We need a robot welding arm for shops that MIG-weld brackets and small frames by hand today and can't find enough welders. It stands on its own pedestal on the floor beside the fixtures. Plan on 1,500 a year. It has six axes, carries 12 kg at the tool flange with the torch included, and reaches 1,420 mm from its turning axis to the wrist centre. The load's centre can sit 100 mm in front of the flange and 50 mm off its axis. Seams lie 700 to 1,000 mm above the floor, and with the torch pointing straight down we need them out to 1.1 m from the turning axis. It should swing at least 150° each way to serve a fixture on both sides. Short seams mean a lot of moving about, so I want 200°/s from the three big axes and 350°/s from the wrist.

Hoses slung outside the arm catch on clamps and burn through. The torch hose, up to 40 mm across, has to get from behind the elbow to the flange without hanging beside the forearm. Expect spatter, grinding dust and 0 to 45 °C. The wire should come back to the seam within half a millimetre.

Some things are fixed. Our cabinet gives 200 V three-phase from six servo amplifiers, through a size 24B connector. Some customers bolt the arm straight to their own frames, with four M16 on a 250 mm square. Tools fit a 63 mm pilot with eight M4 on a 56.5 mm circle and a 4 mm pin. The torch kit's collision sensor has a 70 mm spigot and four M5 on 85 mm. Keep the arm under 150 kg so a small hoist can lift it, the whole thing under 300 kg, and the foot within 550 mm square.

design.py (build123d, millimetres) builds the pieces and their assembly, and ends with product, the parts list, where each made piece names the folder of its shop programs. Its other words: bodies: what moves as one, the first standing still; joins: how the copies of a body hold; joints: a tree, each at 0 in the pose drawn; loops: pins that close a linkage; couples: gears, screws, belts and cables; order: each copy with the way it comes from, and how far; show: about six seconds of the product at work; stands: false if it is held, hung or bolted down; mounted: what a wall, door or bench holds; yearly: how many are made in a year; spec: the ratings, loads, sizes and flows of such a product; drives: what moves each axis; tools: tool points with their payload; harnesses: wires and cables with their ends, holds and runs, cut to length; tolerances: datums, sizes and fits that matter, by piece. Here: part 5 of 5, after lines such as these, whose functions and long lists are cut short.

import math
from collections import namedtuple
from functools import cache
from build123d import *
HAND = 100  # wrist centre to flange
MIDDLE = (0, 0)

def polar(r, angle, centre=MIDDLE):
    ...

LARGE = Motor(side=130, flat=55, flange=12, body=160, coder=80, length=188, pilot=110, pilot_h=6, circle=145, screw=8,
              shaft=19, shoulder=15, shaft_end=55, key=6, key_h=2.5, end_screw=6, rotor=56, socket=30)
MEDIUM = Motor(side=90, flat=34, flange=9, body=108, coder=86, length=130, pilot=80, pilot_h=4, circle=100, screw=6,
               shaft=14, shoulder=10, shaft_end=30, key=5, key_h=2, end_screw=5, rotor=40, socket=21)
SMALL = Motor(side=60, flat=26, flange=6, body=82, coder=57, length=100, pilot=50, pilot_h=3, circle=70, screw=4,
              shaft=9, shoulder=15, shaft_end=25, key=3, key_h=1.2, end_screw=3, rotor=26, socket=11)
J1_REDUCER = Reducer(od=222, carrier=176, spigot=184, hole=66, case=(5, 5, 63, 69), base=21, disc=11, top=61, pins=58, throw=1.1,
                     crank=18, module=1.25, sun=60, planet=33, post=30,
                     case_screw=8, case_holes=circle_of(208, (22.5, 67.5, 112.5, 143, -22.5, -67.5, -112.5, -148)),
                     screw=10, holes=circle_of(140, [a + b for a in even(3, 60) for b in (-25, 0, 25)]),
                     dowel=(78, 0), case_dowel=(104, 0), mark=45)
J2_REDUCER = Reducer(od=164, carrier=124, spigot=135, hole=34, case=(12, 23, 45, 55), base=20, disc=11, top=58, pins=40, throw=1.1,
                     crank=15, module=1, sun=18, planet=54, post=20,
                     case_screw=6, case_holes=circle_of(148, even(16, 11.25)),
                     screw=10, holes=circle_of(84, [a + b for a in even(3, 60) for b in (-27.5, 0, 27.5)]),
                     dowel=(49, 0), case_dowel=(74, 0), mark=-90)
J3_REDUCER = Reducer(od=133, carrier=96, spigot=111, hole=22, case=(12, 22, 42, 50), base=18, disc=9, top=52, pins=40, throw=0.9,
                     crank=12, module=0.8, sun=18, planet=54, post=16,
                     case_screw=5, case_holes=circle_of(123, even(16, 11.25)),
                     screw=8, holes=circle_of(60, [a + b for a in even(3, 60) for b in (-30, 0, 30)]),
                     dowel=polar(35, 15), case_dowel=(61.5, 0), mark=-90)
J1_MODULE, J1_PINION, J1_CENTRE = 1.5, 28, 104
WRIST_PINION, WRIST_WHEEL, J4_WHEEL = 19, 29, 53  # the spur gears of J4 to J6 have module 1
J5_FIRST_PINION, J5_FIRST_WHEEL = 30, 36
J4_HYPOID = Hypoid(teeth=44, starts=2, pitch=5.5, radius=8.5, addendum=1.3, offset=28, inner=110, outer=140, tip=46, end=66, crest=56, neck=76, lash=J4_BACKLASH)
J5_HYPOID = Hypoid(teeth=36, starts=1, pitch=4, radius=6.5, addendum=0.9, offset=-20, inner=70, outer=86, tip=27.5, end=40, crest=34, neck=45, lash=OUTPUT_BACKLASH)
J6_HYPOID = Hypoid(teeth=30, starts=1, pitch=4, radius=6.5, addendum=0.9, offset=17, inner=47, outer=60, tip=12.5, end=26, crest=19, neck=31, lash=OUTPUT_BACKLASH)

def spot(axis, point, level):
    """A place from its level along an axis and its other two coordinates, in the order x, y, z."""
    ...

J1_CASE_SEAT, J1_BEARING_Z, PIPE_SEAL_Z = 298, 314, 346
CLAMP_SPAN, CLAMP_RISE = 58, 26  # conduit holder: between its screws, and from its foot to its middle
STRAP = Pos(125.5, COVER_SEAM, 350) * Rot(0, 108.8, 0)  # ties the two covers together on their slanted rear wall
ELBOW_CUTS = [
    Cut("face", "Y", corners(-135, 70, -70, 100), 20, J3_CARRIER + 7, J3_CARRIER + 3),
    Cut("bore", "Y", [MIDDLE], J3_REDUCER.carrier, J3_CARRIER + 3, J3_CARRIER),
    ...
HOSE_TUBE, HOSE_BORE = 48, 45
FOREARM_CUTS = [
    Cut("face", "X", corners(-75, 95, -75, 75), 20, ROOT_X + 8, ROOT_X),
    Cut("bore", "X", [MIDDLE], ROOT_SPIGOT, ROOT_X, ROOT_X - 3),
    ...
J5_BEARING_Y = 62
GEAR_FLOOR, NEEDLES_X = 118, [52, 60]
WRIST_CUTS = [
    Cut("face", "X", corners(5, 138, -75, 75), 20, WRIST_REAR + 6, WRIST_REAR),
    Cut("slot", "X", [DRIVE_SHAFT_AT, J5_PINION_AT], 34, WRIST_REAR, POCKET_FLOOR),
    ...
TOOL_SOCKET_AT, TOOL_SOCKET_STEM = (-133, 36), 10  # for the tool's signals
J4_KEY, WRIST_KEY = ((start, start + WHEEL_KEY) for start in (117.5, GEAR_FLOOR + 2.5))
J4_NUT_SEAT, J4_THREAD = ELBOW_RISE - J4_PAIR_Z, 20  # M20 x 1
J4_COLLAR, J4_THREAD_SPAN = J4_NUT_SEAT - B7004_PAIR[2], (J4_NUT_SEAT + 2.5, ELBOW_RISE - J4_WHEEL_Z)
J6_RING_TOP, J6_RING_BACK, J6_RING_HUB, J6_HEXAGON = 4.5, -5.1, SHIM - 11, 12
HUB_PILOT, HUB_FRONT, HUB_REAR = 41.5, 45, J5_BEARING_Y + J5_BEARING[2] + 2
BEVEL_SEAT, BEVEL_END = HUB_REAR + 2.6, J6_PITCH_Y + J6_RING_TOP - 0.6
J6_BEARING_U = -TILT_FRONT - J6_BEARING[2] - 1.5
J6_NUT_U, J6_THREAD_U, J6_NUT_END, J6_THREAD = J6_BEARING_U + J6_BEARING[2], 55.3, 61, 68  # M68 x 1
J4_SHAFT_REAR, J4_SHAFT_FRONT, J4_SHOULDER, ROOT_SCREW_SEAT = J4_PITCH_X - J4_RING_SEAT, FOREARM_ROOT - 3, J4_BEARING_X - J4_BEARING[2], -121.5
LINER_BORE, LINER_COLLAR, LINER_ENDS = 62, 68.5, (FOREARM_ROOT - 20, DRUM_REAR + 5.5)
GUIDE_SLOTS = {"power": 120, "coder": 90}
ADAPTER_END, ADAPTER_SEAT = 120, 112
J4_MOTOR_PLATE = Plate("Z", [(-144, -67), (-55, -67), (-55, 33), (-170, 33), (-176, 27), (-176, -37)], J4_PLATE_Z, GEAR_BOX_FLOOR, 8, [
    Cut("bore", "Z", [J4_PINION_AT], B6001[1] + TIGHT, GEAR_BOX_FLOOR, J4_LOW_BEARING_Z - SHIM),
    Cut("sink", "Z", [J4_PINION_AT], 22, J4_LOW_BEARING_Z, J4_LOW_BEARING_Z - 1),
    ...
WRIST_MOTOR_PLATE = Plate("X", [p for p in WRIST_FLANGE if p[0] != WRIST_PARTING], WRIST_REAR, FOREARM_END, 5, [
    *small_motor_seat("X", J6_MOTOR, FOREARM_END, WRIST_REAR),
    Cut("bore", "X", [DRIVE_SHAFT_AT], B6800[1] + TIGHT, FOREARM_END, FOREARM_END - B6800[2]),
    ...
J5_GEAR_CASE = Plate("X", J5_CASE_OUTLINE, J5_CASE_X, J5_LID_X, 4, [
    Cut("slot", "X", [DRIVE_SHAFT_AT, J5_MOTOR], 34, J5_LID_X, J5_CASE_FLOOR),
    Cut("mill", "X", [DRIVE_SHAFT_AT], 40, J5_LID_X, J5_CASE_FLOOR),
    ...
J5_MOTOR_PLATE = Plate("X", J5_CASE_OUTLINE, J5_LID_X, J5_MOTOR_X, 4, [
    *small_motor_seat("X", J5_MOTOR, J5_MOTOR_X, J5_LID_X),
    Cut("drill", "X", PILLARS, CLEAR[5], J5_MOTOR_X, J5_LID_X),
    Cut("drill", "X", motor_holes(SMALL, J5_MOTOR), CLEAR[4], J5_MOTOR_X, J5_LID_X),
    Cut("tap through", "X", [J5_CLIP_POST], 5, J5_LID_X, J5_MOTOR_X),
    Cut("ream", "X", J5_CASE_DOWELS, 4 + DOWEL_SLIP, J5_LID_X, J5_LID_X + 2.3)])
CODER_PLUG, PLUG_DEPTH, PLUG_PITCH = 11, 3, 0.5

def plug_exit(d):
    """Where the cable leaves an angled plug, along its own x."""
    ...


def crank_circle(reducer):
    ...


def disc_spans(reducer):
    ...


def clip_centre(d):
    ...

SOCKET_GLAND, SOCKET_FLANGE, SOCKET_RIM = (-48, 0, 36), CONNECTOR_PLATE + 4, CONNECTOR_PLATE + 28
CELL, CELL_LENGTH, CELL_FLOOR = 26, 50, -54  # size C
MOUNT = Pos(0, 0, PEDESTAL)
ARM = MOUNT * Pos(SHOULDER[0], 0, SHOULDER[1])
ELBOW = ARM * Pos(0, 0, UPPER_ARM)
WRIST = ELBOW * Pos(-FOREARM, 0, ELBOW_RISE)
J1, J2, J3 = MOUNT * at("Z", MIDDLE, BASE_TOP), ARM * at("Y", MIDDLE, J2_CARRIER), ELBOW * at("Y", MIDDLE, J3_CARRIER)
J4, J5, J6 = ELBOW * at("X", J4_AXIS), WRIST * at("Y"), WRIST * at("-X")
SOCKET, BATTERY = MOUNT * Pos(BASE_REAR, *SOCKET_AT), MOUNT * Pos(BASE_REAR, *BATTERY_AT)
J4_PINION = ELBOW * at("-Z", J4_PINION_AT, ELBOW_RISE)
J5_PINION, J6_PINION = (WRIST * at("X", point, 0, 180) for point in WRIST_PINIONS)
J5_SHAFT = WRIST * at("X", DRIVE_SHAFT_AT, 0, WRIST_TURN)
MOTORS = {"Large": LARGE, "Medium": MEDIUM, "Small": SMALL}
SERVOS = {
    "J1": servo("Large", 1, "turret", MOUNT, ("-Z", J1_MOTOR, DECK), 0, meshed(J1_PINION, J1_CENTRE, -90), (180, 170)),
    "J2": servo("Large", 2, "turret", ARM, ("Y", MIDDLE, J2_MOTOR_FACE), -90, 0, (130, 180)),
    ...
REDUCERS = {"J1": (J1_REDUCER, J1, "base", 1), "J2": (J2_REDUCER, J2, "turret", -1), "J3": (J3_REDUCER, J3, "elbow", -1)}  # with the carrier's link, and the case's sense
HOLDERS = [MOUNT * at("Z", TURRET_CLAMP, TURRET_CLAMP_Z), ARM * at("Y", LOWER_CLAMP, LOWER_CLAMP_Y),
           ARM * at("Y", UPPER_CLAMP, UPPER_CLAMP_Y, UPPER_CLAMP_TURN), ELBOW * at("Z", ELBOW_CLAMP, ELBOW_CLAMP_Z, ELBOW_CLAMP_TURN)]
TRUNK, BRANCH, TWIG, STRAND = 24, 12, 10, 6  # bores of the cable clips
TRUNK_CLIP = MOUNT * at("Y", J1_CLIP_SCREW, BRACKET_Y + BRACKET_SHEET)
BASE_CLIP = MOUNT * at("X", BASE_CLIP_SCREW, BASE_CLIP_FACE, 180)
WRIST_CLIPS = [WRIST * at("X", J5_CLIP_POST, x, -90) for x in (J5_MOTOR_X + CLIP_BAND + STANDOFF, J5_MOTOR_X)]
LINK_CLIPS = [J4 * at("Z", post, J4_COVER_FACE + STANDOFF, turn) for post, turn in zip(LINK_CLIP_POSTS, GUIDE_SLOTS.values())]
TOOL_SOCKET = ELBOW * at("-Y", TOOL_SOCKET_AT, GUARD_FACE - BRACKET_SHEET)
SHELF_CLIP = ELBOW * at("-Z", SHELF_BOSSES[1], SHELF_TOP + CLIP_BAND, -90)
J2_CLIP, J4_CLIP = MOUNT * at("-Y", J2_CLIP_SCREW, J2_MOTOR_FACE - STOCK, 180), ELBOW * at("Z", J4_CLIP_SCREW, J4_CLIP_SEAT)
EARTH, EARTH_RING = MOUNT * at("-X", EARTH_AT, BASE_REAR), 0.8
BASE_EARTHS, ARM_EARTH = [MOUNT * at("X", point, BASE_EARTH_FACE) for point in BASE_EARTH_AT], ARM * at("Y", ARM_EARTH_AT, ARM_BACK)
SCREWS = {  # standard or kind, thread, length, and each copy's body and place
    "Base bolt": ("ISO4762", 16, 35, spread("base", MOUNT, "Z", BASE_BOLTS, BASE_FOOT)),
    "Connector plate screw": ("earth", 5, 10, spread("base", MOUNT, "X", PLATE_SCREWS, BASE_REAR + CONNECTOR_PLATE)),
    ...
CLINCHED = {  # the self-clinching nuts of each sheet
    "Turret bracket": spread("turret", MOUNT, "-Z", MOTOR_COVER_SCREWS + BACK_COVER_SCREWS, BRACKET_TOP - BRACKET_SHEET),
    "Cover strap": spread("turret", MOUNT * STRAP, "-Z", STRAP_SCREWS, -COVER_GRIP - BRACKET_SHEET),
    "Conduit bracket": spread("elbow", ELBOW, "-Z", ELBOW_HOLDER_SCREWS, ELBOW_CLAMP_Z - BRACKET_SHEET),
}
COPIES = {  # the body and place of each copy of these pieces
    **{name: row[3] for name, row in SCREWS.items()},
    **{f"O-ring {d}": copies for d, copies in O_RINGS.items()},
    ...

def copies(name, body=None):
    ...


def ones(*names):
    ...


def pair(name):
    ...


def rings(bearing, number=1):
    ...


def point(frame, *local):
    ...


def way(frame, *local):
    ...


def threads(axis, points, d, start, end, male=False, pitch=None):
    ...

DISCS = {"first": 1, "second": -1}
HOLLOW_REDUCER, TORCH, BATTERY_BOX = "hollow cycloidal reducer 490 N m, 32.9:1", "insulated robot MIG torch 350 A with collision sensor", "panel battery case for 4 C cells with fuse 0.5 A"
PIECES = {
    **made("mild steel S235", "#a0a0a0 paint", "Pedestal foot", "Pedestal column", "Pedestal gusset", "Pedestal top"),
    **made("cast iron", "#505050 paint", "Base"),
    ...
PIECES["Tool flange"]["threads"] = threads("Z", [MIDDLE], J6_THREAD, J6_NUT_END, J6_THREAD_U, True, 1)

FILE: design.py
PIECES["J4 hypoid pinion"]["threads"] = threads("Z", [MIDDLE], J4_THREAD, *J4_THREAD_SPAN[::-1], True, 1)
PIECES["J6 ring nut"]["threads"] = threads("Z", [MIDDLE], J6_THREAD, J6_NUT_END, J6_NUT_U, False, 1)

# ---------------------------------------------------------------- what moves as one
BODIES = {
    "base": ones("Pedestal foot", "Base", "J1 reducer carrier"),
    "turret": ones("Turret", "Turret bracket", "Turret motor cover", "Turret back cover", "Cover strap", "J1 reducer case", "J2 reducer carrier", "Bearing 6814 outer", "Pipe seal", "J2 clip"),
    "upper arm": ones("Upper arm", "Cable cover", "J2 reducer case", "J3 reducer case"),
    "elbow": ones("Elbow casing", "Elbow motor cover", "Elbow cover hanger", "J4 motor guard", "Conduit bracket", "J4 motor plate", "J4 clamp ring", "J4 rear cover", "J4 seal",
                  "J3 reducer carrier", "J4 bearing outer", "Bearing 7004 outer", "Bearing 6001 outer", "Sight glass", "Cable guide", "Shelf clip", "J4 clip", "J3 bumper",
                  "J3 stop pin", "J4 rear seal", "J4 pinion retainer", "Hose tube", "Tool socket", "Tool socket nut") + pair("J4 dowel"),
    "forearm": ones("Forearm", "J4 shaft", "J4 spacer", "J4 ring gear", "J4 bearing inner", "Wrist motor plate", "J5 gear case", "J5 motor plate", "Wrist case", "Wrist cover",
                    "Pinion retainer", "J5 clamp ring", "J5 bearing outer", "J5 seal", "Drive shaft seal", "J4 liner", "Wave washer")
               + pair("Motor pillar") + pair("Wrist dowel") + pair("J5 dowel") + ["Sight glass-2"],
    "hand": ones("Tilting housing", "J5 hub", "J5 ring gear", "J5 bearing inner", "J6 bearing outer", "J6 nose", "J6 seal", "J6 rear seal", "Hand dowel"),
    "flange": ones("Tool flange", "J6 ring nut", "J6 bearing inner", *(name for name in PIECES if name.startswith("Torch") and name not in SCREWS)),
    "J1 centre gear": ones("J1 centre gear", "Bearing 6814 inner"),
    "J1 rotor": ones("J1 pinion"), "J2 rotor": ones("J2 input gear"), "J3 rotor": ones("J3 input gear"), "J5 rotor": ones("J5 motor gear"),
    "J4 pinion": ones("J4 hypoid pinion", "J4 wheel", "J4 key", "J4 pinion nut", "Bearing 7004 inner", "Bearing 6001 inner"),
    "J5 pinion": ones("J5 hypoid pinion"), "J5 shaft": ones("J5 drive shaft", "J5 shaft gear"),
    "J6 pinion": ones("J6 hypoid pinion"), "J6 bevel": ones("J6 bevel shaft", "J6 spacer"), "J6 ring": ones("J6 ring gear"),
    **{f"{axis} {which} disc": ones(f"{axis} reducer {which} disc") for axis in REDUCERS for which in DISCS},
}
for piece_name, piece_copies in COPIES.items():
    for copy_name, (copy_body, _) in zip(copies(piece_name), piece_copies):
        BODIES.setdefault(copy_body, []).append(copy_name)

BEARING_SEATS = [  # bearing, copy, shaft, and the housing unless the outer ring slides in it
    ("Bearing 6814", 1, "J1 centre gear", "Turret"), ("Bearing 7004", 1, "J4 hypoid pinion"), ("Bearing 6001", 1, "J4 hypoid pinion"),
    *(("Bearing 6800", k, "J5 drive shaft") for k in (1, 2)), *(("Bearing 7202", k, "J6 bevel shaft", "J5 hub") for k in (1, 2))]
# The crossed roller bearings are a push fit, and are clamped on both rings. The J5 ring gear's rim and the J6 nose's spigot are ground to nip theirs,
# and flange sealant closes the nose's joint and both faces of the wrist motor plate
JOINS = [
    *([*ones("Pedestal column", plate), "weld"] for plate in ("Pedestal foot", "Pedestal top")),
    *([gusset, other, "weld"] for gusset in copies("Pedestal gusset") for other in ones("Pedestal foot", "Pedestal column", "Pedestal top")),
    *([ring, seat, "press"] for bearing, number, *seats in BEARING_SEATS for ring, seat in zip(rings(bearing, number), ones(*seats))),
    *([*ones(*fit), "press"] for fit in (("Pipe seal", "Turret"), ("J4 seal", "Elbow casing"), ("J5 seal", "Wrist case"), ("J6 seal", "J6 nose"), ("J6 rear seal", "Tilting housing"))),
    ["J4 rear seal-1", "J4 rear cover-1", "press"], ["Hose tube-1", "Cable guide-1", "press"], ["Hand dowel-1", "Tilting housing-1", "press"],
    *([pin, "Turret-1", "press"] for pin in copies("J2 stop pin")), ["J3 stop pin-1", "Elbow casing-1", "press"], ["Drive shaft seal-1", "Wrist motor plate-1", "press"],
    *([nut, f"{sheet}-1", "press"] for sheet in CLINCHED for nut in copies(f"{sheet} nut")),
    ["Clinch stud-1", "Turret bracket-1", "press"], ["Clinch stud-2", "Connector plate-1", "press"],
    *([dowel, seat, "press"] for name, seat in (("J4 dowel", "Elbow casing-1"), ("Wrist dowel", "Forearm-1"), ("J5 dowel", "J5 gear case-1"),
                                                ("Base dowel", "Pedestal top-1"), ("Tool dowel", "Torch adapter-1")) for dowel in pair(name)),
    *([dowel, seat, "press"] for dowel, seat in zip(copies("Reducer dowel"), ones("Base", "J1 reducer case", "J2 reducer carrier", "J2 reducer case", "J3 reducer carrier", "J3 reducer case"))),
    *([ring, shaft, "press"] for ring, shaft in zip(copies("Bearing 7201 inner"), ones("J5 hypoid pinion", "J6 hypoid pinion"))),
    *([cup, "Wrist case-1", "press"] for cup in copies("Needle bearing")),
]


def hinge(name, body, frame, moves=None, sense=1, **more):
    return {"name": name, "type": "hinge", "on": body, "moves": moves or name, "at": point(frame), "axis": way(frame, 0, 0, sense), **more}


def held(axis):
    """While one wrist axis turns, the other drives hold theirs."""
    return {other: 0 for other in RANGES if other != axis}


def couple(follows, drive, ratio, *between, **more):
    return {"follows": follows, "drive": drive, "ratio": ratio, "between": list(between), **more}


# J5 and J6 have the bare wrist's ranges; with the torch fitted the controller keeps them to 140 and 270 degrees each way
RANGES = {"J1": [-170, 170], "J2": [-90, 160], "J3": [-90, 190], "J4": [-190, 190], "J5": [-190, 190], "J6": [-360, 360]}  # with a torch and its hose, the controller keeps J5 within 140
JOINTS = [
    hinge("J1", "base", J1, "turret", range=RANGES["J1"]),
    hinge("J2", "turret", J2, "upper arm", -1, range=RANGES["J2"]),
    hinge("J3", "upper arm", J3, "elbow", range=RANGES["J3"]),
    hinge("J4", "elbow", J4 * Pos(0, 0, J4_SHOULDER), "forearm", -1, range=RANGES["J4"]),
    hinge("J5", "forearm", J5 * Pos(0, 0, J5_BEARING_Y), "hand", range=RANGES["J5"], after=held("J5")),
    hinge("J6", "hand", J6 * Pos(0, 0, J6_BEARING_U), "flange", range=RANGES["J6"], after=held("J6")),
    hinge("J1 centre gear", "turret", MOUNT * Pos(0, 0, J1_BEARING_Z)),
    hinge("J4 pinion", "elbow", J4_PINION * Pos(0, 0, J4_KEY[0])),
    *(hinge(name, "forearm", frame * Pos(0, 0, GEAR_FLOOR)) for name, frame in (("J5 pinion", J5_PINION), ("J6 pinion", J6_PINION), ("J5 shaft", J5_SHAFT))),
    hinge("J6 bevel", "hand", J5 * Pos(0, 0, HUB_FRONT)),
    hinge("J6 ring", "forearm", J5 * Pos(0, 0, HUB_REAR)),
    *(hinge(f"{axis} rotor", drive.body, drive.rotor) for axis, drive in SERVOS.items()),
]
# The J6 ring gear is pressed on the bevel shaft's hexagon, and so turns against the forearm by J5 and J6 together.
LOOPS = [{"between": ["J6 ring", "J6 bevel"], "at": point(J5, 0, J6_HEXAGON / 2, (BEVEL_SEAT + BEVEL_END) / 2), "axis": way(J5)}]
COUPLES = [
    couple("J1 centre gear", "J1", -1 - J1_REDUCER.pins * J1_REDUCER.planet / J1_REDUCER.sun, "J1 centre gear-1", "J1 reducer crank-1", unit=True),
    couple("J1 rotor", "J1 centre gear", J1_CENTRE / J1_PINION, "J1 pinion-1", "J1 centre gear-1"),
    couple("J2 rotor", "J2 crank 1", -J2_REDUCER.planet / J2_REDUCER.sun, "J2 input gear-1", "J2 reducer crank-1"),
    couple("J3 rotor", "J3 crank 1", -J3_REDUCER.planet / J3_REDUCER.sun, "J3 input gear-1", "J3 reducer crank-1"),
    couple("J4 pinion", "J4", J4_HYPOID.teeth / J4_HYPOID.starts, "J4 hypoid pinion-1", "J4 ring gear-1"),
    couple("J4 rotor", "J4 pinion", J4_WHEEL / WRIST_PINION, "Wrist pinion-1", "J4 wheel-1"),
    couple("J5 pinion", "J5", J5_HYPOID.teeth, "J5 hypoid pinion-1", "J5 ring gear-1"),
    couple("J5 shaft", "J5 pinion", -WRIST_WHEEL / WRIST_PINION, "Wrist pinion-2", "Wrist wheel-1"),
    couple("J5 rotor", "J5 shaft", J5_FIRST_WHEEL / J5_FIRST_PINION, "J5 motor gear-1", "J5 shaft gear-1"),
    couple("J6 bevel", "J6", -1, "J6 bevel shaft-1", "Tool flange-1"),
    couple("J6 pinion", "J6 ring", J6_HYPOID.teeth, "J6 hypoid pinion-1", "J6 ring gear-1"),
    couple("J6 rotor", "J6 pinion", WRIST_WHEEL / WRIST_PINION, "Wrist pinion-3", "Wrist wheel-2"),
]


def add_cycloid_stage(axis, reducer, frame, carrier, sense):
    """Three cranks on the carrier swing both discs round inside the case's pins."""
    output, ratio = "carrier" if axis == "J3" else "case", -sense * reducer.pins
    for (body, place), crank in zip(COPIES[f"{axis} reducer crank"], copies(f"{axis} reducer crank")):
        JOINTS.append(hinge(body, carrier, place * Pos(0, 0, reducer.base)))
        COUPLES.append(couple(body, f"{axis} first disc", -1, crank, f"{axis} reducer first disc-1", unit=True))
    for which, side in DISCS.items():
        eccentric = frame * Pos(crank_circle(reducer)[0][0] + side * reducer.throw, 0, disc_spans(reducer)[side][0])
        JOINTS.append(hinge(f"{axis} {which} disc", f"{axis} crank 1", eccentric, range=sorted(ratio * end for end in RANGES[axis])))
        COUPLES.append(couple(f"{axis} {which} disc", axis, ratio, f"{axis} reducer {which} disc-1", f"{axis} reducer {output}-1", unit=True))


for reducer_axis, reducer_row in REDUCERS.items():
    add_cycloid_stage(reducer_axis, *reducer_row)

# J1 to J3 are rated by their reducers: at 80% efficiency their motors give 5, 5.2 and 2.6 N m at 4700, 4500 and 4600 rpm.
# J4 to J6 are rated by their motors through gears of about 60% efficiency. The amplifiers limit every peak.
RATINGS = {"J1": (490, 1225, 230), "J2": (500, 1250, 225), "J3": (245, 612, 230), "J4": (29.5, 55, 390), "J5": (31.6, 55, 390), "J6": (20, 30, 575)}  # N m, N m, degrees a second
DRIVES = [{"joint": axis, "by": [f"{drive.size} motor {part}-{drive.number}" for part in ("stator", "rotor")], "brake": True,
           **dict(zip(("rated", "peak", "speed"), RATINGS[axis])), **({"with": "J5"} if axis == "J6" else {})} for axis, drive in SERVOS.items()]

# ---------------------------------------------------------------- order of assembly
UP, DOWN, REAR, FRONT, FAR, NEAR = [0, 0, 1], [0, 0, -1], [1, 0, 0], [-1, 0, 0], [0, 1, 0], [0, -1, 0]
POWER_PLUGS = [plug for size in MOTORS for plug in copies(f"{size} power plug")]


def put(side, travel, *lots):
    """One step for each copy, or list of copies, all from one side."""
    return [{"put": [lot] if isinstance(lot, str) else lot, "from": side, "travel": travel} for lot in lots]


def unit(name, first, steps_aside, side, travel, **more):
    """A group that is built aside and then fitted."""
    return [{"group": name, "steps": [{"put": [first] if isinstance(first, str) else first}, *steps_aside]}, {"put": [f"@{name}"], "from": side, "travel": travel, **more}]


def oil_plugs(body):
    return [step for name, (owner, place) in zip(copies("Oil plug"), COPIES["Oil plug"]) if owner == body for step in put(way(place), 20, name)]


def reducer_parts(axis):
    return ones(*(f"{axis} reducer {part}" for part in ("carrier", "case", "first disc", "second disc"))) + copies(f"{axis} reducer crank")


def fit_reducer(axis, carrier_dowel, case_dowel):
    dowels = put(NEAR, 20, carrier_dowel) + put(FAR, 20, case_dowel)
    return [*unit(f"{axis} reducer", reducer_parts(axis), dowels, NEAR, 80), *put(NEAR, 80, copies(f"{axis} case screw"))]


def fit_motor(axis, *on_shaft):
    drive, count = SERVOS[axis], int(axis[1])
    parts = [f"{drive.size} motor {part}-{drive.number}" for part in ("housing", "stator", "rotor", "brake", "coder")]
    plugs = [POWER_PLUGS[count - 1], f"Coder plug-{count}"]
    behind = way(drive.case, 0, 0, -1)
    return [*unit(f"{axis} motor", parts, put(way(drive.case), 130, *on_shaft) + put(way(drive.case, 1, 0, 0), 30, plugs), behind, 140),
            *put(behind, 40, copies(f"{axis} motor screw"))]


def fit_stop(axis, number):
    return unit(f"{axis} stop {number}", f"{axis} stop pin-{number}", put(NEAR, 70, f"{axis} bumper-{number}"), FAR, 60)


def fit_wrist_pinion(axis, hypoid, frame, number):
    aside = [*put(REAR, 50, rings("Bearing 7201", number)), *put(NEAR, 20, f"Wheel key-{number}")]
    return unit(f"{axis} pinion shaft", f"{axis} hypoid pinion-1", aside, REAR, 140, lead=math.copysign(hypoid.pitch, hypoid.offset), at=point(frame))


BASE_STEPS = [
    *put(UP, 180, "Reducer dowel-1", "O-ring 77-1", "Cable pipe-1", "O-ring 87-4"),
    *unit("J1 reducer", reducer_parts("J1") + ["J1 centre gear-1"], put(UP, 20, "Reducer dowel-2"), UP, 180),
    *put(DOWN, 250, copies("J1 carrier screw")), *oil_plugs("base")]
TURRET_STEPS = [
    *put(DOWN, 60, rings("Bearing 6814"), "O-ring 184-1"), *put(UP, 30, "Pipe seal-1"), *oil_plugs("turret"),
    *put(FAR, 60, "O-ring 110-3"), *fit_stop("J2", 1), *fit_stop("J2", 2)]
ARM_STEPS = [
    *put(NEAR, 80, ["O-ring 135-1", "O-ring 111-1"]), *fit_reducer("J2", "Reducer dowel-3", "Reducer dowel-4"), *fit_reducer("J3", "Reducer dowel-5", "Reducer dowel-6"),
    *oil_plugs("upper arm"), *put(FAR, 40, copies("Standoff", "upper arm"))]
J5_CASE_STEPS = [*put(FRONT, 20, "Wave washer-1"), *put(REAR, 20, pair("J5 dowel"))]
WRIST_DRIVE_STEPS = [
    *put(REAR, 40, "O-ring 47-2"), *put(FRONT, 20, "Drive shaft seal-1"),
    *unit("J5 lay shaft", "J5 drive shaft-1", put(FRONT, 30, rings("Bearing 6800")), REAR, 140),
    *fit_motor("J6", "Wrist pinion-3", "Gear screw-3"),
    *put(REAR, 140, rings("Bearing 6800", 2), pair("Motor pillar")), *put(FRONT, 30, copies("Pillar screw")),
    *unit("J5 gear box", "J5 gear case-1", J5_CASE_STEPS, REAR, 50),
    *put(way(J5_SHAFT, 1, 0, 0), 10, "Small key-1"),
    {"put": ["Small key-2"], "path": [way(J5_SHAFT, 4, 0, 0), [30, 0, 0]]},
    *put(FRONT, 30, "Wrist pinion-2", "Gear screw-5"), *put(REAR, 40, "J5 shaft gear-1", "Gear screw-4", "J5 motor plate-1"), *put(REAR, 60, copies("J5 case screw"), "O-ring 47-3"),
    *fit_motor("J5", "J5 motor gear-1", "Gear screw-2"), *put(REAR, 20, "Wrist clip-2", "Standoff-5", "Wrist clip-1", "Clip screw-3")]

HAND_STEPS = [
    *put(FRONT, 50, "J6 rear seal-1"), *put(FAR, 20, "O-ring 81-1", "Hand dowel-1"),
    *unit("J6 spindle", "Tool flange-1", put(FRONT, 70, rings("J6 bearing"), "J6 ring nut-1"), FRONT, 50),
    *unit("nose", "J6 nose-1", put(FRONT, 20, "J6 seal-1"), FRONT, 60), *put(FRONT, 60, copies("Nose screw"))]
WRIST_STEPS = [
    *put(REAR, 110, copies("Needle bearing")), *put(FAR, 60, "J5 mesh shim-1", rings("J5 bearing"), "J5 clamp ring-1"), *put(NEAR, 40, copies("J5 clamp screw"), "J5 seal-1"),
    *unit("J5 spindle", "J5 hub-1", put(NEAR, 20, rings("Bearing 7202")) + put(FAR, 30, "J6 spacer-1", rings("Bearing 7202", 2)), NEAR, 50),
    *put(FAR, 50, "J5 ring gear-1", copies("J5 ring screw")),
    *unit("mitre shaft", "J6 bevel shaft-1", put(FAR, 50, "J6 mesh shim-1"), NEAR, 60),
    *put(FAR, 50, "J6 mesh shim-2", "J6 ring gear-1", "J6 ring screw-1"),
    *fit_wrist_pinion("J5", J5_HYPOID, J5_PINION, 1), *fit_wrist_pinion("J6", J6_HYPOID, J6_PINION, 2),
    *put(REAR, 50, "Pinion retainer-1", copies("Retainer screw"), copies("Wrist wheel"), copies("Wheel screw")),
    *unit("hand unit", "Tilting housing-1", HAND_STEPS, NEAR, 60), *put(NEAR, 40, copies("Housing screw"))]
J4_PINION_STEPS = [*put(DOWN, 70, rings("Bearing 7004"), "J4 pinion nut-1"), *put(REAR, 20, "J4 key-1")]
ELBOW_STEPS = [
    *put(REAR, 100, "J4 mesh shim-1", rings("J4 bearing"), "J4 clamp ring-1", copies("J4 clamp screw")), *put(FRONT, 90, "J4 seal-1", "J4 shaft-1"), *put(REAR, 80, "J4 spacer shim-1", "J4 spacer-1", "O-ring 87-2"),
    *put(FRONT, 130, "J4 liner-1"),
    *unit("forearm shell", "Forearm-1", put(REAR, 20, "O-ring 87-3") + put(FRONT, 20, pair("Wrist dowel")), FRONT, 30), *put(REAR, 130, copies("Forearm screw")),
    *unit("J4 pinion shaft", "J4 hypoid pinion-1", J4_PINION_STEPS, DOWN, 210),
    *put(DOWN, 150, "J4 pinion retainer-1", copies("J4 retainer screw"), "J4 wheel-1", rings("Bearing 6001")),
    *put(DOWN, 130, pair("J4 dowel")), *unit("J4 sump", "J4 motor plate-1", put(UP, 20, "O-ring 87-1"), DOWN, 130),
    *put(DOWN, 130, copies("J4 plate screw"), "O-ring 47-1"),
    *fit_motor("J4", "Wrist pinion-1", "Gear screw-1"),
    *put(REAR, 60, "J4 ring gear-1", copies("J4 ring screw"), "O-ring 150-1", "J4 rear cover-1", copies("J4 cover screw"), "J4 rear seal-1"),
    *put(NEAR, 20, "Sight glass-1"), *oil_plugs("elbow"),
    *unit("conduit arm", "Conduit bracket-1", put(DOWN, 10, copies("Conduit bracket nut")), FAR, 40),
    *put(FAR, 80, "O-ring 80-2", copies("Bracket screw", "elbow")), *fit_stop("J3", 1)]
PLATE_STEPS = [*put(REAR, 20, "Clinch stud-2"), *put(FRONT, 20, "Battery case-1", "Lock nut-2"),
               *put(REAR, 70, "Base socket-1", copies("Socket screw"), copies("Cell"), "Battery cap-1", "Battery screw-1")]
# The J5 gear case is packed with grease as it is built. Last of all J1 to J3 are filled with grease, and J4 and the wrist with oil, each with the port on the far side of its gears open.
ORDER = [
    {"put": ["Pedestal foot-1"]},
    *put(UP, 540, "Pedestal column-1", copies("Pedestal gusset"), "Pedestal top-1"), *put(UP, 20, copies("Base dowel")),
    *unit("base unit", "Base-1", BASE_STEPS, UP, 50), *put(UP, 50, copies("Base bolt")),
    *unit("turret unit", "Turret-1", TURRET_STEPS, UP, 100), *put(UP, 110, copies("J1 case screw")),
    *unit("arm unit", "Upper arm-1", ARM_STEPS, FAR, 120), *put(NEAR, 70, copies("J2 carrier screw")),
    *fit_motor("J2", "O-ring 110-2", "J2 input gear-1", "J2 gear screw-1"),
    *fit_motor("J1", "O-ring 110-1", "J1 pinion-1", "J1 pinion screw-1"),
    *unit("cover stay", "Turret bracket-1", put(DOWN, 10, copies("Turret bracket nut")) + put(NEAR, 20, "Clinch stud-1"), UP, 30),
    *put(UP, 30, copies("Bracket screw", "turret")),
    *unit("elbow unit", "Elbow casing-1", ELBOW_STEPS, NEAR, 80), *put(NEAR, 90, copies("J3 carrier screw")),
    *fit_motor("J3", "O-ring 80-1", "J3 input gear-1", "J3 gear screw-1"),
    *put(FAR, 40, "Trunk clip-1", "Lock nut-1"), *put(REAR, 230, "Trunk clip-2", "Clip screw-2"),
    *put(UP, 50, "Conduit holder-1", copies("Holder screw", "turret"), "Conduit holder-4", copies("Holder screw", "elbow"), "Shelf clip-1", "Clip screw-1"),
    *put(FAR, 60, copies("Conduit holder", "upper arm"), copies("Holder screw", "upper arm"), "Earth screw-4"),
    *put(NEAR, 20, "J2 clip-1", "Clip screw-4"), *put(REAR, 40, "J4 clip-1"), *put(UP, 20, "Clip screw-5"),
    *unit("wrist drive", "Wrist motor plate-1", WRIST_DRIVE_STEPS, FRONT, 280),
    *unit("hose guide", "Cable guide-1", put(FRONT, 20, "Hose tube-1"), REAR, 300), *put(REAR, 30, copies("Guide screw"), copies("Standoff", "elbow"), copies("Wrist clip", "elbow"), copies("Clip screw")[5:]),
    *unit("wrist unit", "Wrist case-1", WRIST_STEPS, FRONT, 40), *put(FRONT, 40, copies("Wrist inner screw")), *put(FRONT, 100, copies("Wrist outer screw")),
    *put(FAR, 40, "O-ring 90-1", "Wrist cover-1", copies("Wrist cover screw"), copies("Oil plug", "forearm"), "Sight glass-2"),
    *put(REAR, 40, copies("Earth screw", "base")), *unit("connector panel", "Connector plate-1", PLATE_STEPS, REAR, 80), *put(REAR, 20, copies("Connector plate screw")),
    *unit("turret hood", "Cover strap-1", put(way(STRAP, 0, 0, -1), 10, copies("Cover strap nut")) + put(way(STRAP), 15, "Turret motor cover-1", "Cover screw-6"), NEAR, 230),
    *put(FAR, 150, "Turret back cover-1"), *put(UP, 20, copies("Cover screw")[:4]), *put(DOWN, 20, "Cover screw-5"), *put(way(STRAP), 20, "Cover screw-7"),
    *put(FAR, 40, "Cable cover-1", copies("Cover screw", "upper arm")),
    *unit("guard", "J4 motor guard-1", put(NEAR, 20, "Tool socket-1") + put(FAR, 20, "Tool socket nut-1"), NEAR, 80), *put(NEAR, 80, copies("Guard screw")),
    *unit("elbow hood", "Elbow motor cover-1", put(UP, 20, "Elbow cover hanger-1", copies("Hood screw")) + put(DOWN, 15, copies("Lock nut", "elbow")), NEAR, 150),
    *put(NEAR, 20, copies("Hanger screw")),
    *unit("adapter", "Torch adapter-1", put(REAR, 20, "Tool dowel-1") + put(FRONT, 20, "Tool dowel-2"), FRONT, 30), *put(FRONT, 30, copies("Adapter screw")),
    *put(FRONT, 90, ones(*(name for name, piece in PIECES.items() if piece.get("bought") == TORCH)), copies("Torch screw")),
]

# ---------------------------------------------------------------- wiring
# The controller stands in a cabinet of its own, and all of this comes in at the base socket:
#   200 V three-phase from six servo amplifiers, each on U, V, W and earth to its motor's power plug:
#     J1 and J2, 0.68 N m/A: 7.7 A, limited to 19 A, on contacts of 40 A and 28 A; J3, 0.65 N m/A: 4 A, limited to 10 A, on contacts of 16 A and 14 A;
#     J4 to J6, 0.4 N m/A: 2 A, limited to 3.7, 3.4 and 3 A, on contacts of 16 A and 5 A;
#   24 V from the brake relay, 0.7 A a brake at most, on two more wires to the same plug; the stop circuit cuts the amplifiers and drops this relay;
#   24 V from the stop circuit's tool input, on two wires to the tool socket on the elbow, and from there through the closed contact of the torch's collision sensor;
#   5 V, 0.3 A an encoder, with its serial pair, in a cable of three twisted pairs to each coder plug, and through J4 in one screened pair and four fine wires;
#     each screen has a contact of its own in every plug, and is earthed on the base's earth boss;
#   6 V from the four cells in the base, in the same cables, keeps the encoders' count while the controller is off;
#   earth, to each motor, and to screws with toothed washers on bare spots of the base and the upper arm;
#     a strap bonds the masked spot round the connector plate's stud to the same boss. The fuses of these rails are in the cabinet.
# Welding current, gas, wire and the sensor's two cores come in the welding set's own hose, through the hollow J4 and J6; that set is no part of the arm.
PHASES = {"J1": (1.5, 7.7), "J2": (1.5, 7.7), "J3": (0.75, 4), "J4": (0.5, 2), "J5": (0.5, 2), "J6": (0.5, 2)}  # mm2, amps
LOOP_COVER = "white sleeve 40"
WRIST_AXES = ("J5", "J6")  # their harness parts behind J4, power and encoders in plugs of their own, so that the wrist comes off with its motors
CODER_CORES = [("5V", "red", 0.3), ("0V", "blue", 0.15), ("RD+", "green", 0.02), ("RD-", "yellow", 0.02), ("6V", "pink", 0.001), ("0V", "grey", 0.15), ("PE", "screen", 0)]
COMMON_NETS = ("6V", "0V", "PE")
# The base socket: four contacts for each motor from 1, earths from 25, two for each brake from 29, eight for each encoder from 41, and the sensor's two.
EARTH_PIN, BRAKE_PINS, CODER_PINS, CODER_PITCH, SENSOR_PINS = 25, 28, 40, 8, 96
# Three combs bridge the fifth, sixth and seventh contacts of all encoders, and end in a seventh group: the battery's plus, its minus, and the screens' earth.
BACKUP_PIN, RETURN_PIN, SCREEN_PIN = (CODER_PINS + CODER_PITCH * len(SERVOS) + core for core in (5, 6, 7))


def plug_end(axis, plug, frame, size, part, by, **more):
    drive = SERVOS[axis]
    return {"on": f"{drive.size} motor {part}-{drive.number}", "drawn": plug, "by": by, "at": point(frame, *plug_exit(size)), "out": way(frame, 1, 0, 0),
            "keyed": "coded inserts and the lengths of the branches", **more}


def power_end(axis, plug):
    size = MOTORS[SERVOS[axis].size].socket
    return plug_end(axis, plug, SERVOS[axis].power, size, "housing", {LARGE.socket: "M23 6", MEDIUM.socket: "M17 6", SMALL.socket: "push-pull 6"}[size])


def pins(end, axis, what):
    """An axis's plug at the socket, at the links behind J4 or at the motor, and its pins there."""
    order = list(SERVOS if end == "socket" else WRIST_AXES)
    count = 6 if what == "power" else len(CODER_CORES)
    if end == "motor" or axis not in order:
        return f"{axis} {what}", range(1, count + 1)
    k = order.index(axis)
    if end == "link":
        return f"{what} link", [count * k + pin for pin in range(1, count + 1)]
    if what == "power":
        return end, [4 * k + pin for pin in (1, 2, 3, 4)] + [BRAKE_PINS + 2 * k + pin for pin in (1, 2)]
    return end, [CODER_PINS + CODER_PITCH * k + pin for pin in range(1, count + 1)]


def power_wires(axis, kind, *ends):
    mm2, amps = PHASES[axis]
    rows = [("U", mm2, "red", amps), ("V", mm2, "white", amps), ("W", mm2, "black", amps), ("PE", mm2, "green-yellow", 0), ("brake+", 0.25, "brown", 0.7), ("brake-", 0.25, "blue", 0.7)]
    (source, first), (target, second) = (pins(end, axis, "power") for end in ends)
    return [[f"{axis} {net}", f"{source}.{a}", f"{target}.{b}", f"{size} mm2 {colour} {kind} 600 V", load] for a, b, (net, size, colour, load) in zip(first, second, rows)]


def coder_lines(axis, *ends):
    """Both plugs, and the cores between them."""
    (source, first), (target, second) = (pins(end, axis, "coder") for end in ends)
    return source, target, [[net if net in COMMON_NETS else f"{axis} {net}", str(a), str(b), colour, amps] for a, b, (net, colour, amps) in zip(first, second, CODER_CORES)]


def coder_cable(axis):
    source, target, cores = coder_lines(axis, "socket", "link")
    return {"kind": "3x2x0.14 screened robot cable", "d": 4, "from": source, "to": target, "cores": cores}


def wrist_coder_pair(axis):
    source, target, cores = coder_lines(axis, "link", "motor")
    return {"kind": "1x2x0.08 screened robot cable", "d": 2.7, "from": source, "to": target, "cores": [core for core in cores if not core[0].endswith("V")]}


def wrist_coder_supply(axis):
    source, target, cores = coder_lines(axis, "link", "motor")
    return [[net, f"{source}.{a}", f"{target}.{b}", f"0.14 mm2 {colour} PTFE flex", amps] for net, a, b, colour, amps in cores if net.endswith("V")]


def earth_end(copy, frame, out):
    return {"on": copy, "by": "ring M5", "at": point(frame), "out": out, "row": way(frame)}


def sensor_wires(source, first, target):
    return [[net, f"{source}.{first + pin}", f"{target}.{pin}", f"0.25 mm2 {colour} flex", 0.02] for pin, (net, colour) in enumerate((("tool 24V", "orange"), ("tool stop", "violet")), 1)]


def motor_ends(axes):
    return {f"{axis} {what}": end for axis, power, coder in zip(SERVOS, POWER_PLUGS, copies("Coder plug")) if axis in axes
            for what, end in (("power", power_end(axis, power)), ("coder", plug_end(axis, coder, SERVOS[axis].coder, CODER_PLUG, "coder", "M8 8")))}


LINKS = {"power": ("push-pull 12", 133), "coder": ("push-pull 14", 120)}  # plug and height behind the J4 cover


def link_end(what, out, other, **more):
    by, z = LINKS[what]
    return {f"{what} link": {"on": "J4 rear cover-1", "by": by, "at": point(ELBOW, -61, -8, z), "out": out, "mates": f"{other}.{what} link", **more}}


def route(frame, *places):
    return [point(frame, *place) for place in places]


def clip_hold(copy, frame, d):
    return {"by": copy, "after": copy, "at": point(frame, *clip_centre(d)), "along": way(frame, 0, 1, 0)}


def round_j4(r, angle, x):
    return point(J4, *polar(r, angle), x)


def covered(cover, *via):
    return {"via": list(via), "cover": cover}


def breakout(frame, place, along):
    return {"at": point(frame, *place), "along": along}


def wrist_harness(what, fork, free_length, bow, runs, **lines):
    """A bundle that winds round the hose tube as J4 turns, between a clip behind the elbow and one in the forearm. bow: where its slack lies."""
    k, angle, gap = list(GUIDE_SLOTS).index(what), GUIDE_SLOTS[what], (HOSE_TUBE + LINER_BORE) / 4
    through = [round_j4(r, angle, x) for r, x in ((gap + 4, -54), (gap + 2, -66), (gap, -75), (gap, -195))] + [round_j4(*place) for place in bow]
    return {"name": f"Wrist {what}", "after": "J5 motor screw-1",
            "ends": link_end(what, NEAR, "Arm", after="@hose guide") | {name: end for name, end in motor_ends(WRIST_AXES).items() if what in name},
            "holds": {"rear clip": clip_hold(copies("Wrist clip", "elbow")[k], LINK_CLIPS[k], STRAND),
                      "front clip": clip_hold(copies("Wrist clip", "forearm")[k], WRIST_CLIPS[k], STRAND), "fork": fork},
            "runs": [covered("braid", "rear clip", free_length, *through, "front clip"), *runs], **lines}


# The Arm harness is led down through J1 by its bare contacts, which then click into the socket. Outside the castings and hoods every phase wire lies in a closed sleeve.
# The wrist's two are plugged and clipped to the wrist drive on the bench, and a draw cord takes their tails through J4 as the drive goes in; the hose tube follows.
# Through J1 and J4 the wires lie loose and greased in their braid, so that each twists by itself.
HARNESSES = [{
    "name": "Arm", "after": "J3 motor screw-1",
    "ends": {
        "socket": {"on": "Connector plate-1", "drawn": "Base socket-1", "by": "heavy-duty 100", "at": point(SOCKET, *SOCKET_GLAND), "out": FRONT, "amps": 16, "fitted_in_place": True},
        "battery": {"on": "Battery case-1", "by": "lead", "at": point(BATTERY, CELL_FLOOR - 2, 0, -20), "out": FRONT},
        "base earth": earth_end("Earth screw-1", BASE_EARTHS[0], DOWN),
        "screen earth": earth_end("Earth screw-2", BASE_EARTHS[1], DOWN),
        "arm earth": earth_end("Earth screw-4", ARM_EARTH, DOWN),
        "tool": {"on": "J4 motor guard-1", "drawn": "Tool socket-1", "by": "M12 4", "at": point(TOOL_SOCKET, 0, 0, -TOOL_SOCKET_STEM), "out": FAR, "fitted_in_place": True},
        **link_end("power", FAR, "Wrist power"), **link_end("coder", FAR, "Wrist coder"),
        **motor_ends(SERVOS.keys() - WRIST_AXES)},
    "holds": {
        "base clip": clip_hold("Trunk clip-2", BASE_CLIP, TRUNK),
        "trunk": clip_hold("Trunk clip-1", TRUNK_CLIP, TRUNK),
        **{f"holder {k}": {"by": copy, "after": copy, "at": point(frame, 0, 0, CLAMP_RISE), "along": way(frame, 0, 1, 0)}
           for k, (copy, frame) in enumerate(zip(copies("Conduit holder"), HOLDERS), 1)},
        "shelf": clip_hold("Shelf clip-1", SHELF_CLIP, TWIG),
        "J2 clip": clip_hold("J2 clip-1", J2_CLIP, BRANCH),
        "J4 clip": clip_hold("J4 clip-1", J4_CLIP, TWIG),
        "turret fork": breakout(MOUNT, (3.5, -15, 486), UP),
        "J1 fork": breakout(MOUNT, (55, -12, 526), REAR),
        "J2 fork": breakout(MOUNT, (-70, -42, 392), [-0.25, -0.85, -0.45]),
        "arm fork": breakout(ARM, (0, 198, 280), UP),
        "elbow fork": breakout(ELBOW, (-82, 68, 114), [0.9, -0.4, -0.1]),
        "J3 fork": breakout(ELBOW, (58, -35, 14), NEAR),
        "J4 fork": breakout(ELBOW, (-89, -75, 47), DOWN)},
    "runs": [
        covered("twisted", "battery", 120, *route(MOUNT, (24, -22, 85), (24, 15, 125)), "socket"),
        ["base earth", 105, *route(MOUNT, (62, 3, 131), (30, 12, 135)), "socket"],
        ["screen earth", 115, *route(MOUNT, (62, -8, 133), (26, 8, 142)), "socket"],
        covered("braid", "socket", 200, *route(MOUNT, (-10, 36, 152), (-55, 38, 153), (-92, 33, 133)), "base clip"),
        covered("braid", "base clip", 570, *route(MOUNT, (-90, 26, 44), (-50, 15, 27), (-12, 4, 45), (2, 0, 100), (0, 0, 200), (0, -4, 350)), "trunk", 21, "turret fork"),
        ["turret fork", 76, *route(MOUNT, (18, -13, 517)), "J1 fork"],
        ["J1 fork", 76, *route(MOUNT, (86, -25, 512)), "J1 power"],
        ["J1 fork", 120, *route(MOUNT, (86, -32, 528), (62, -60, 532)), "J1 coder"],
        covered("braid", "turret fork", 150, *route(MOUNT, (-26, -15, 520), (-56, -15, 485)), "J2 clip", 62, "J2 fork"),
        covered("braid", "J2 fork", 98, *route(MOUNT, (-80, -70, 375)), "J2 power"),
        ["J2 fork", 185, *route(MOUNT, (-76, -80, 385), (-84, -150, 398)), "J2 coder"],
        covered("sleeve", "turret fork", 270, *route(MOUNT, (25, 8, 526), (45, 34, 485), (43, 45, 400)), "holder 1"),
        covered(LOOP_COVER, "holder 1", 520, *route(MOUNT, (36, 145, 348), (-43, 205, 309), (-115, 205, 345), (-152, 195, 441)), "holder 2"),
        covered("sleeve", "holder 2", 148, *route(ARM, (0, 196, 210)), "arm fork", 281, *route(ARM, (4, 196, 490)), "holder 3"),
        ["arm fork", 90, "arm earth"],
        covered(LOOP_COVER, "holder 3", 390, *route(ELBOW, (-22, 195, 28), (-85, 200, 90), (-135, 160, 118)), "holder 4"),
        covered("sleeve", "holder 4", 58, "elbow fork"),
        covered("sleeve", "elbow fork", 130, *route(ELBOW, (-40, 36, 98), (0, 24, 77)), "shelf", 120, *route(ELBOW, (60, 22, 52), (60, 0, 20)), "J3 fork"),
        covered("sleeve", "J3 fork", 31, "J3 power"), ["J3 fork", 80, "J3 coder"],
        covered("sleeve", "elbow fork", 92, *route(ELBOW, (-62, 38, 110)), "J4 clip", 125, *route(ELBOW, (-74, -45, 111), (-84, -73, 104), (-88, -77, 82)), "J4 fork"),
        covered("sleeve", "J4 fork", 58, "J4 power"), ["J4 fork", 85, "J4 coder"],
        covered("sleeve", "J4 fork", 90, *route(ELBOW, (-104, -70, 22), (-128, -60, 24)), "tool"),
        covered("sleeve", "elbow fork", 55, "power link"), ["elbow fork", 51, "coder link"]],
    "wires": [*(wire for axis in SERVOS for wire in power_wires(axis, "flex", "socket", "link")),
              ["6V", "battery.1", f"socket.{BACKUP_PIN}", "0.25 mm2 red", 0.01], ["0V", "battery.2", f"socket.{RETURN_PIN}", "0.25 mm2 black", 0.01],
              ["PE", "screen earth.1", f"socket.{SCREEN_PIN}", "0.5 mm2 green-yellow"],
              ["PE", "base earth.1", f"socket.{EARTH_PIN}", "2.5 mm2 green-yellow"], ["PE", "arm earth.1", f"socket.{EARTH_PIN + 1}", "1.5 mm2 green-yellow flex"],
              *sensor_wires("socket", SENSOR_PINS, "tool")],
    "cables": [coder_cable(axis) for axis in SERVOS],
}, {
    "name": "Plate strap", "after": "Earth screw-3",
    "ends": {"boss": earth_end("Earth screw-3", BASE_EARTHS[2], [0, -0.87, -0.5]), "plate": earth_end("Clinch stud-2", EARTH, [0, -0.5, -0.87])},
    "runs": [["boss", 150, *route(MOUNT, (55, -66, 155), (48, -72, 130), (72, -56, 129)), "plate"]],
    "wires": [["PE", "boss.1", "plate.1", "2.5 mm2 green-yellow flex"]],
}, wrist_harness("power", breakout(WRIST, (340, 86, 35), [-0.2, 0.7, -0.68]), 382, [(36, 142, -230), (39, 158, -268), (41, 120, -293)], [
    covered("sleeve", "power link", 115, *route(ELBOW, (-56, -62, 148), (-42, -72, 185)), "rear clip"),
    covered("sleeve", "front clip", 26, "fork"),
    covered("sleeve", "fork", 85, *route(WRIST, (330, 101, 3)), "J5 power"),
    covered("sleeve", "fork", 120, *route(WRIST, (318, 101, 12), (280, 102, 12)), "J6 power")],
    wires=[wire for axis in WRIST_AXES for wire in power_wires(axis, "PTFE flex", "link", "motor")],
), wrist_harness("coder", breakout(WRIST, (313, 96, 30), [0, 0.55, -0.83]), 410, [(36, 110, -240), (40, 145, -290), (41, 115, -324)], [
    covered("sleeve", "coder link", 175, *route(ELBOW, (-56, -78, 144), (-40, -80, 212)), "rear clip"),
    covered("sleeve", "front clip", 38, "fork"),
    covered("sleeve", "fork", 90, *route(WRIST, (335, 105, 8)), "J5 coder"),
    covered("sleeve", "fork", 80, *route(WRIST, (308, 102, 3)), "J6 coder")],
    wires=[wire for axis in WRIST_AXES for wire in wrist_coder_supply(axis)], cables=[wrist_coder_pair(axis) for axis in WRIST_AXES],
), {
    "name": "Sensor", "after": "Torch sensor-1",  # the sensor's tail lies in the hollow flange, where the torch hose takes it on to the tool socket
    "ends": {"sensor": {"on": "Torch sensor-1", "by": "lead", "at": point(J6, -19, 0, ADAPTER_END - 2.5), "out": REAR},
             "hose": {"by": "open", "body": "flange", "at": point(J6, -19, 0, 60), "out": FRONT}},
    "runs": [covered("sleeve", "sensor", 58, "hose")],
    "wires": sensor_wires("sensor", 0, "hose"),
}]

# Both holes of a dowel pair are reamed in one set-up, and are measured to this position on the coordinate machine.
DOWEL_POSITION = 0.025
DOWEL_PAIRS = {"Elbow casing": ELBOW_CUTS, "J4 motor plate": J4_MOTOR_PLATE.cuts, "Forearm": FOREARM_CUTS, "Wrist motor plate": WRIST_MOTOR_PLATE.cuts,
               "Wrist case": WRIST_CUTS, "J5 gear case": J5_GEAR_CASE.cuts, "J5 motor plate": J5_MOTOR_PLATE.cuts}
TOLERANCES = {name: {"features": [{"at": list(spot(cut.axis, hole, (cut.start + cut.end) / 2)), "size": "H7", "position": DOWEL_POSITION}
                                  for cut in cuts if cut.kind == "ream" for hole in cut.points]} for name, cuts in DOWEL_PAIRS.items()}

product = {
    "name": "Six-axis welding arm, 12 kg, on a pedestal",
    "yearly": 1500,
    "pieces": PIECES,
    "bodies": BODIES,
    "joins": JOINS,
    "joints": JOINTS,
    "loops": LOOPS,
    "couples": COUPLES,
    "drives": DRIVES,
    "tools": [{"on": "Tool flange-1", "at": point(J6, 0, 0, HAND), "payload_kg": 12}],
    "harnesses": HARNESSES,
    "order": ORDER,
    "tolerances": TOLERANCES,
    "show": [
        {"move": {"J1": 90, "J2": -15, "J3": 10, "J5": -50, "J6": -180}, "seconds": 1.2},
        {"move": {"J1": 25, "J2": 25, "J3": -5, "J4": 25, "J5": -60, "J6": -90}, "seconds": 1.3},
        {"move": {"J1": 0, "J2": 17, "J3": -15, "J4": 0, "J5": -58, "J6": 0}, "seconds": 1, "steady": True},
        {"move": {"J1": -25, "J2": 25, "J3": -5, "J4": -25, "J5": -60, "J6": 90}, "seconds": 1, "steady": True},
        {"move": {"J1": -85, "J2": -10, "J3": 25, "J4": -100, "J5": 40, "J6": 180}, "seconds": 1.2},
        {"move": {"J1": 0, "J2": 0, "J3": 0, "J4": 0, "J5": 0, "J6": 0}, "seconds": 1.2}],
    "stands": False,
    "mounted": ["Pedestal foot-1"],
    "spec": {"grams": 258000, "volts": 200},  # the arm's 130 kg, and by estimate 125 kg of pedestal and 3 kg of torch
}
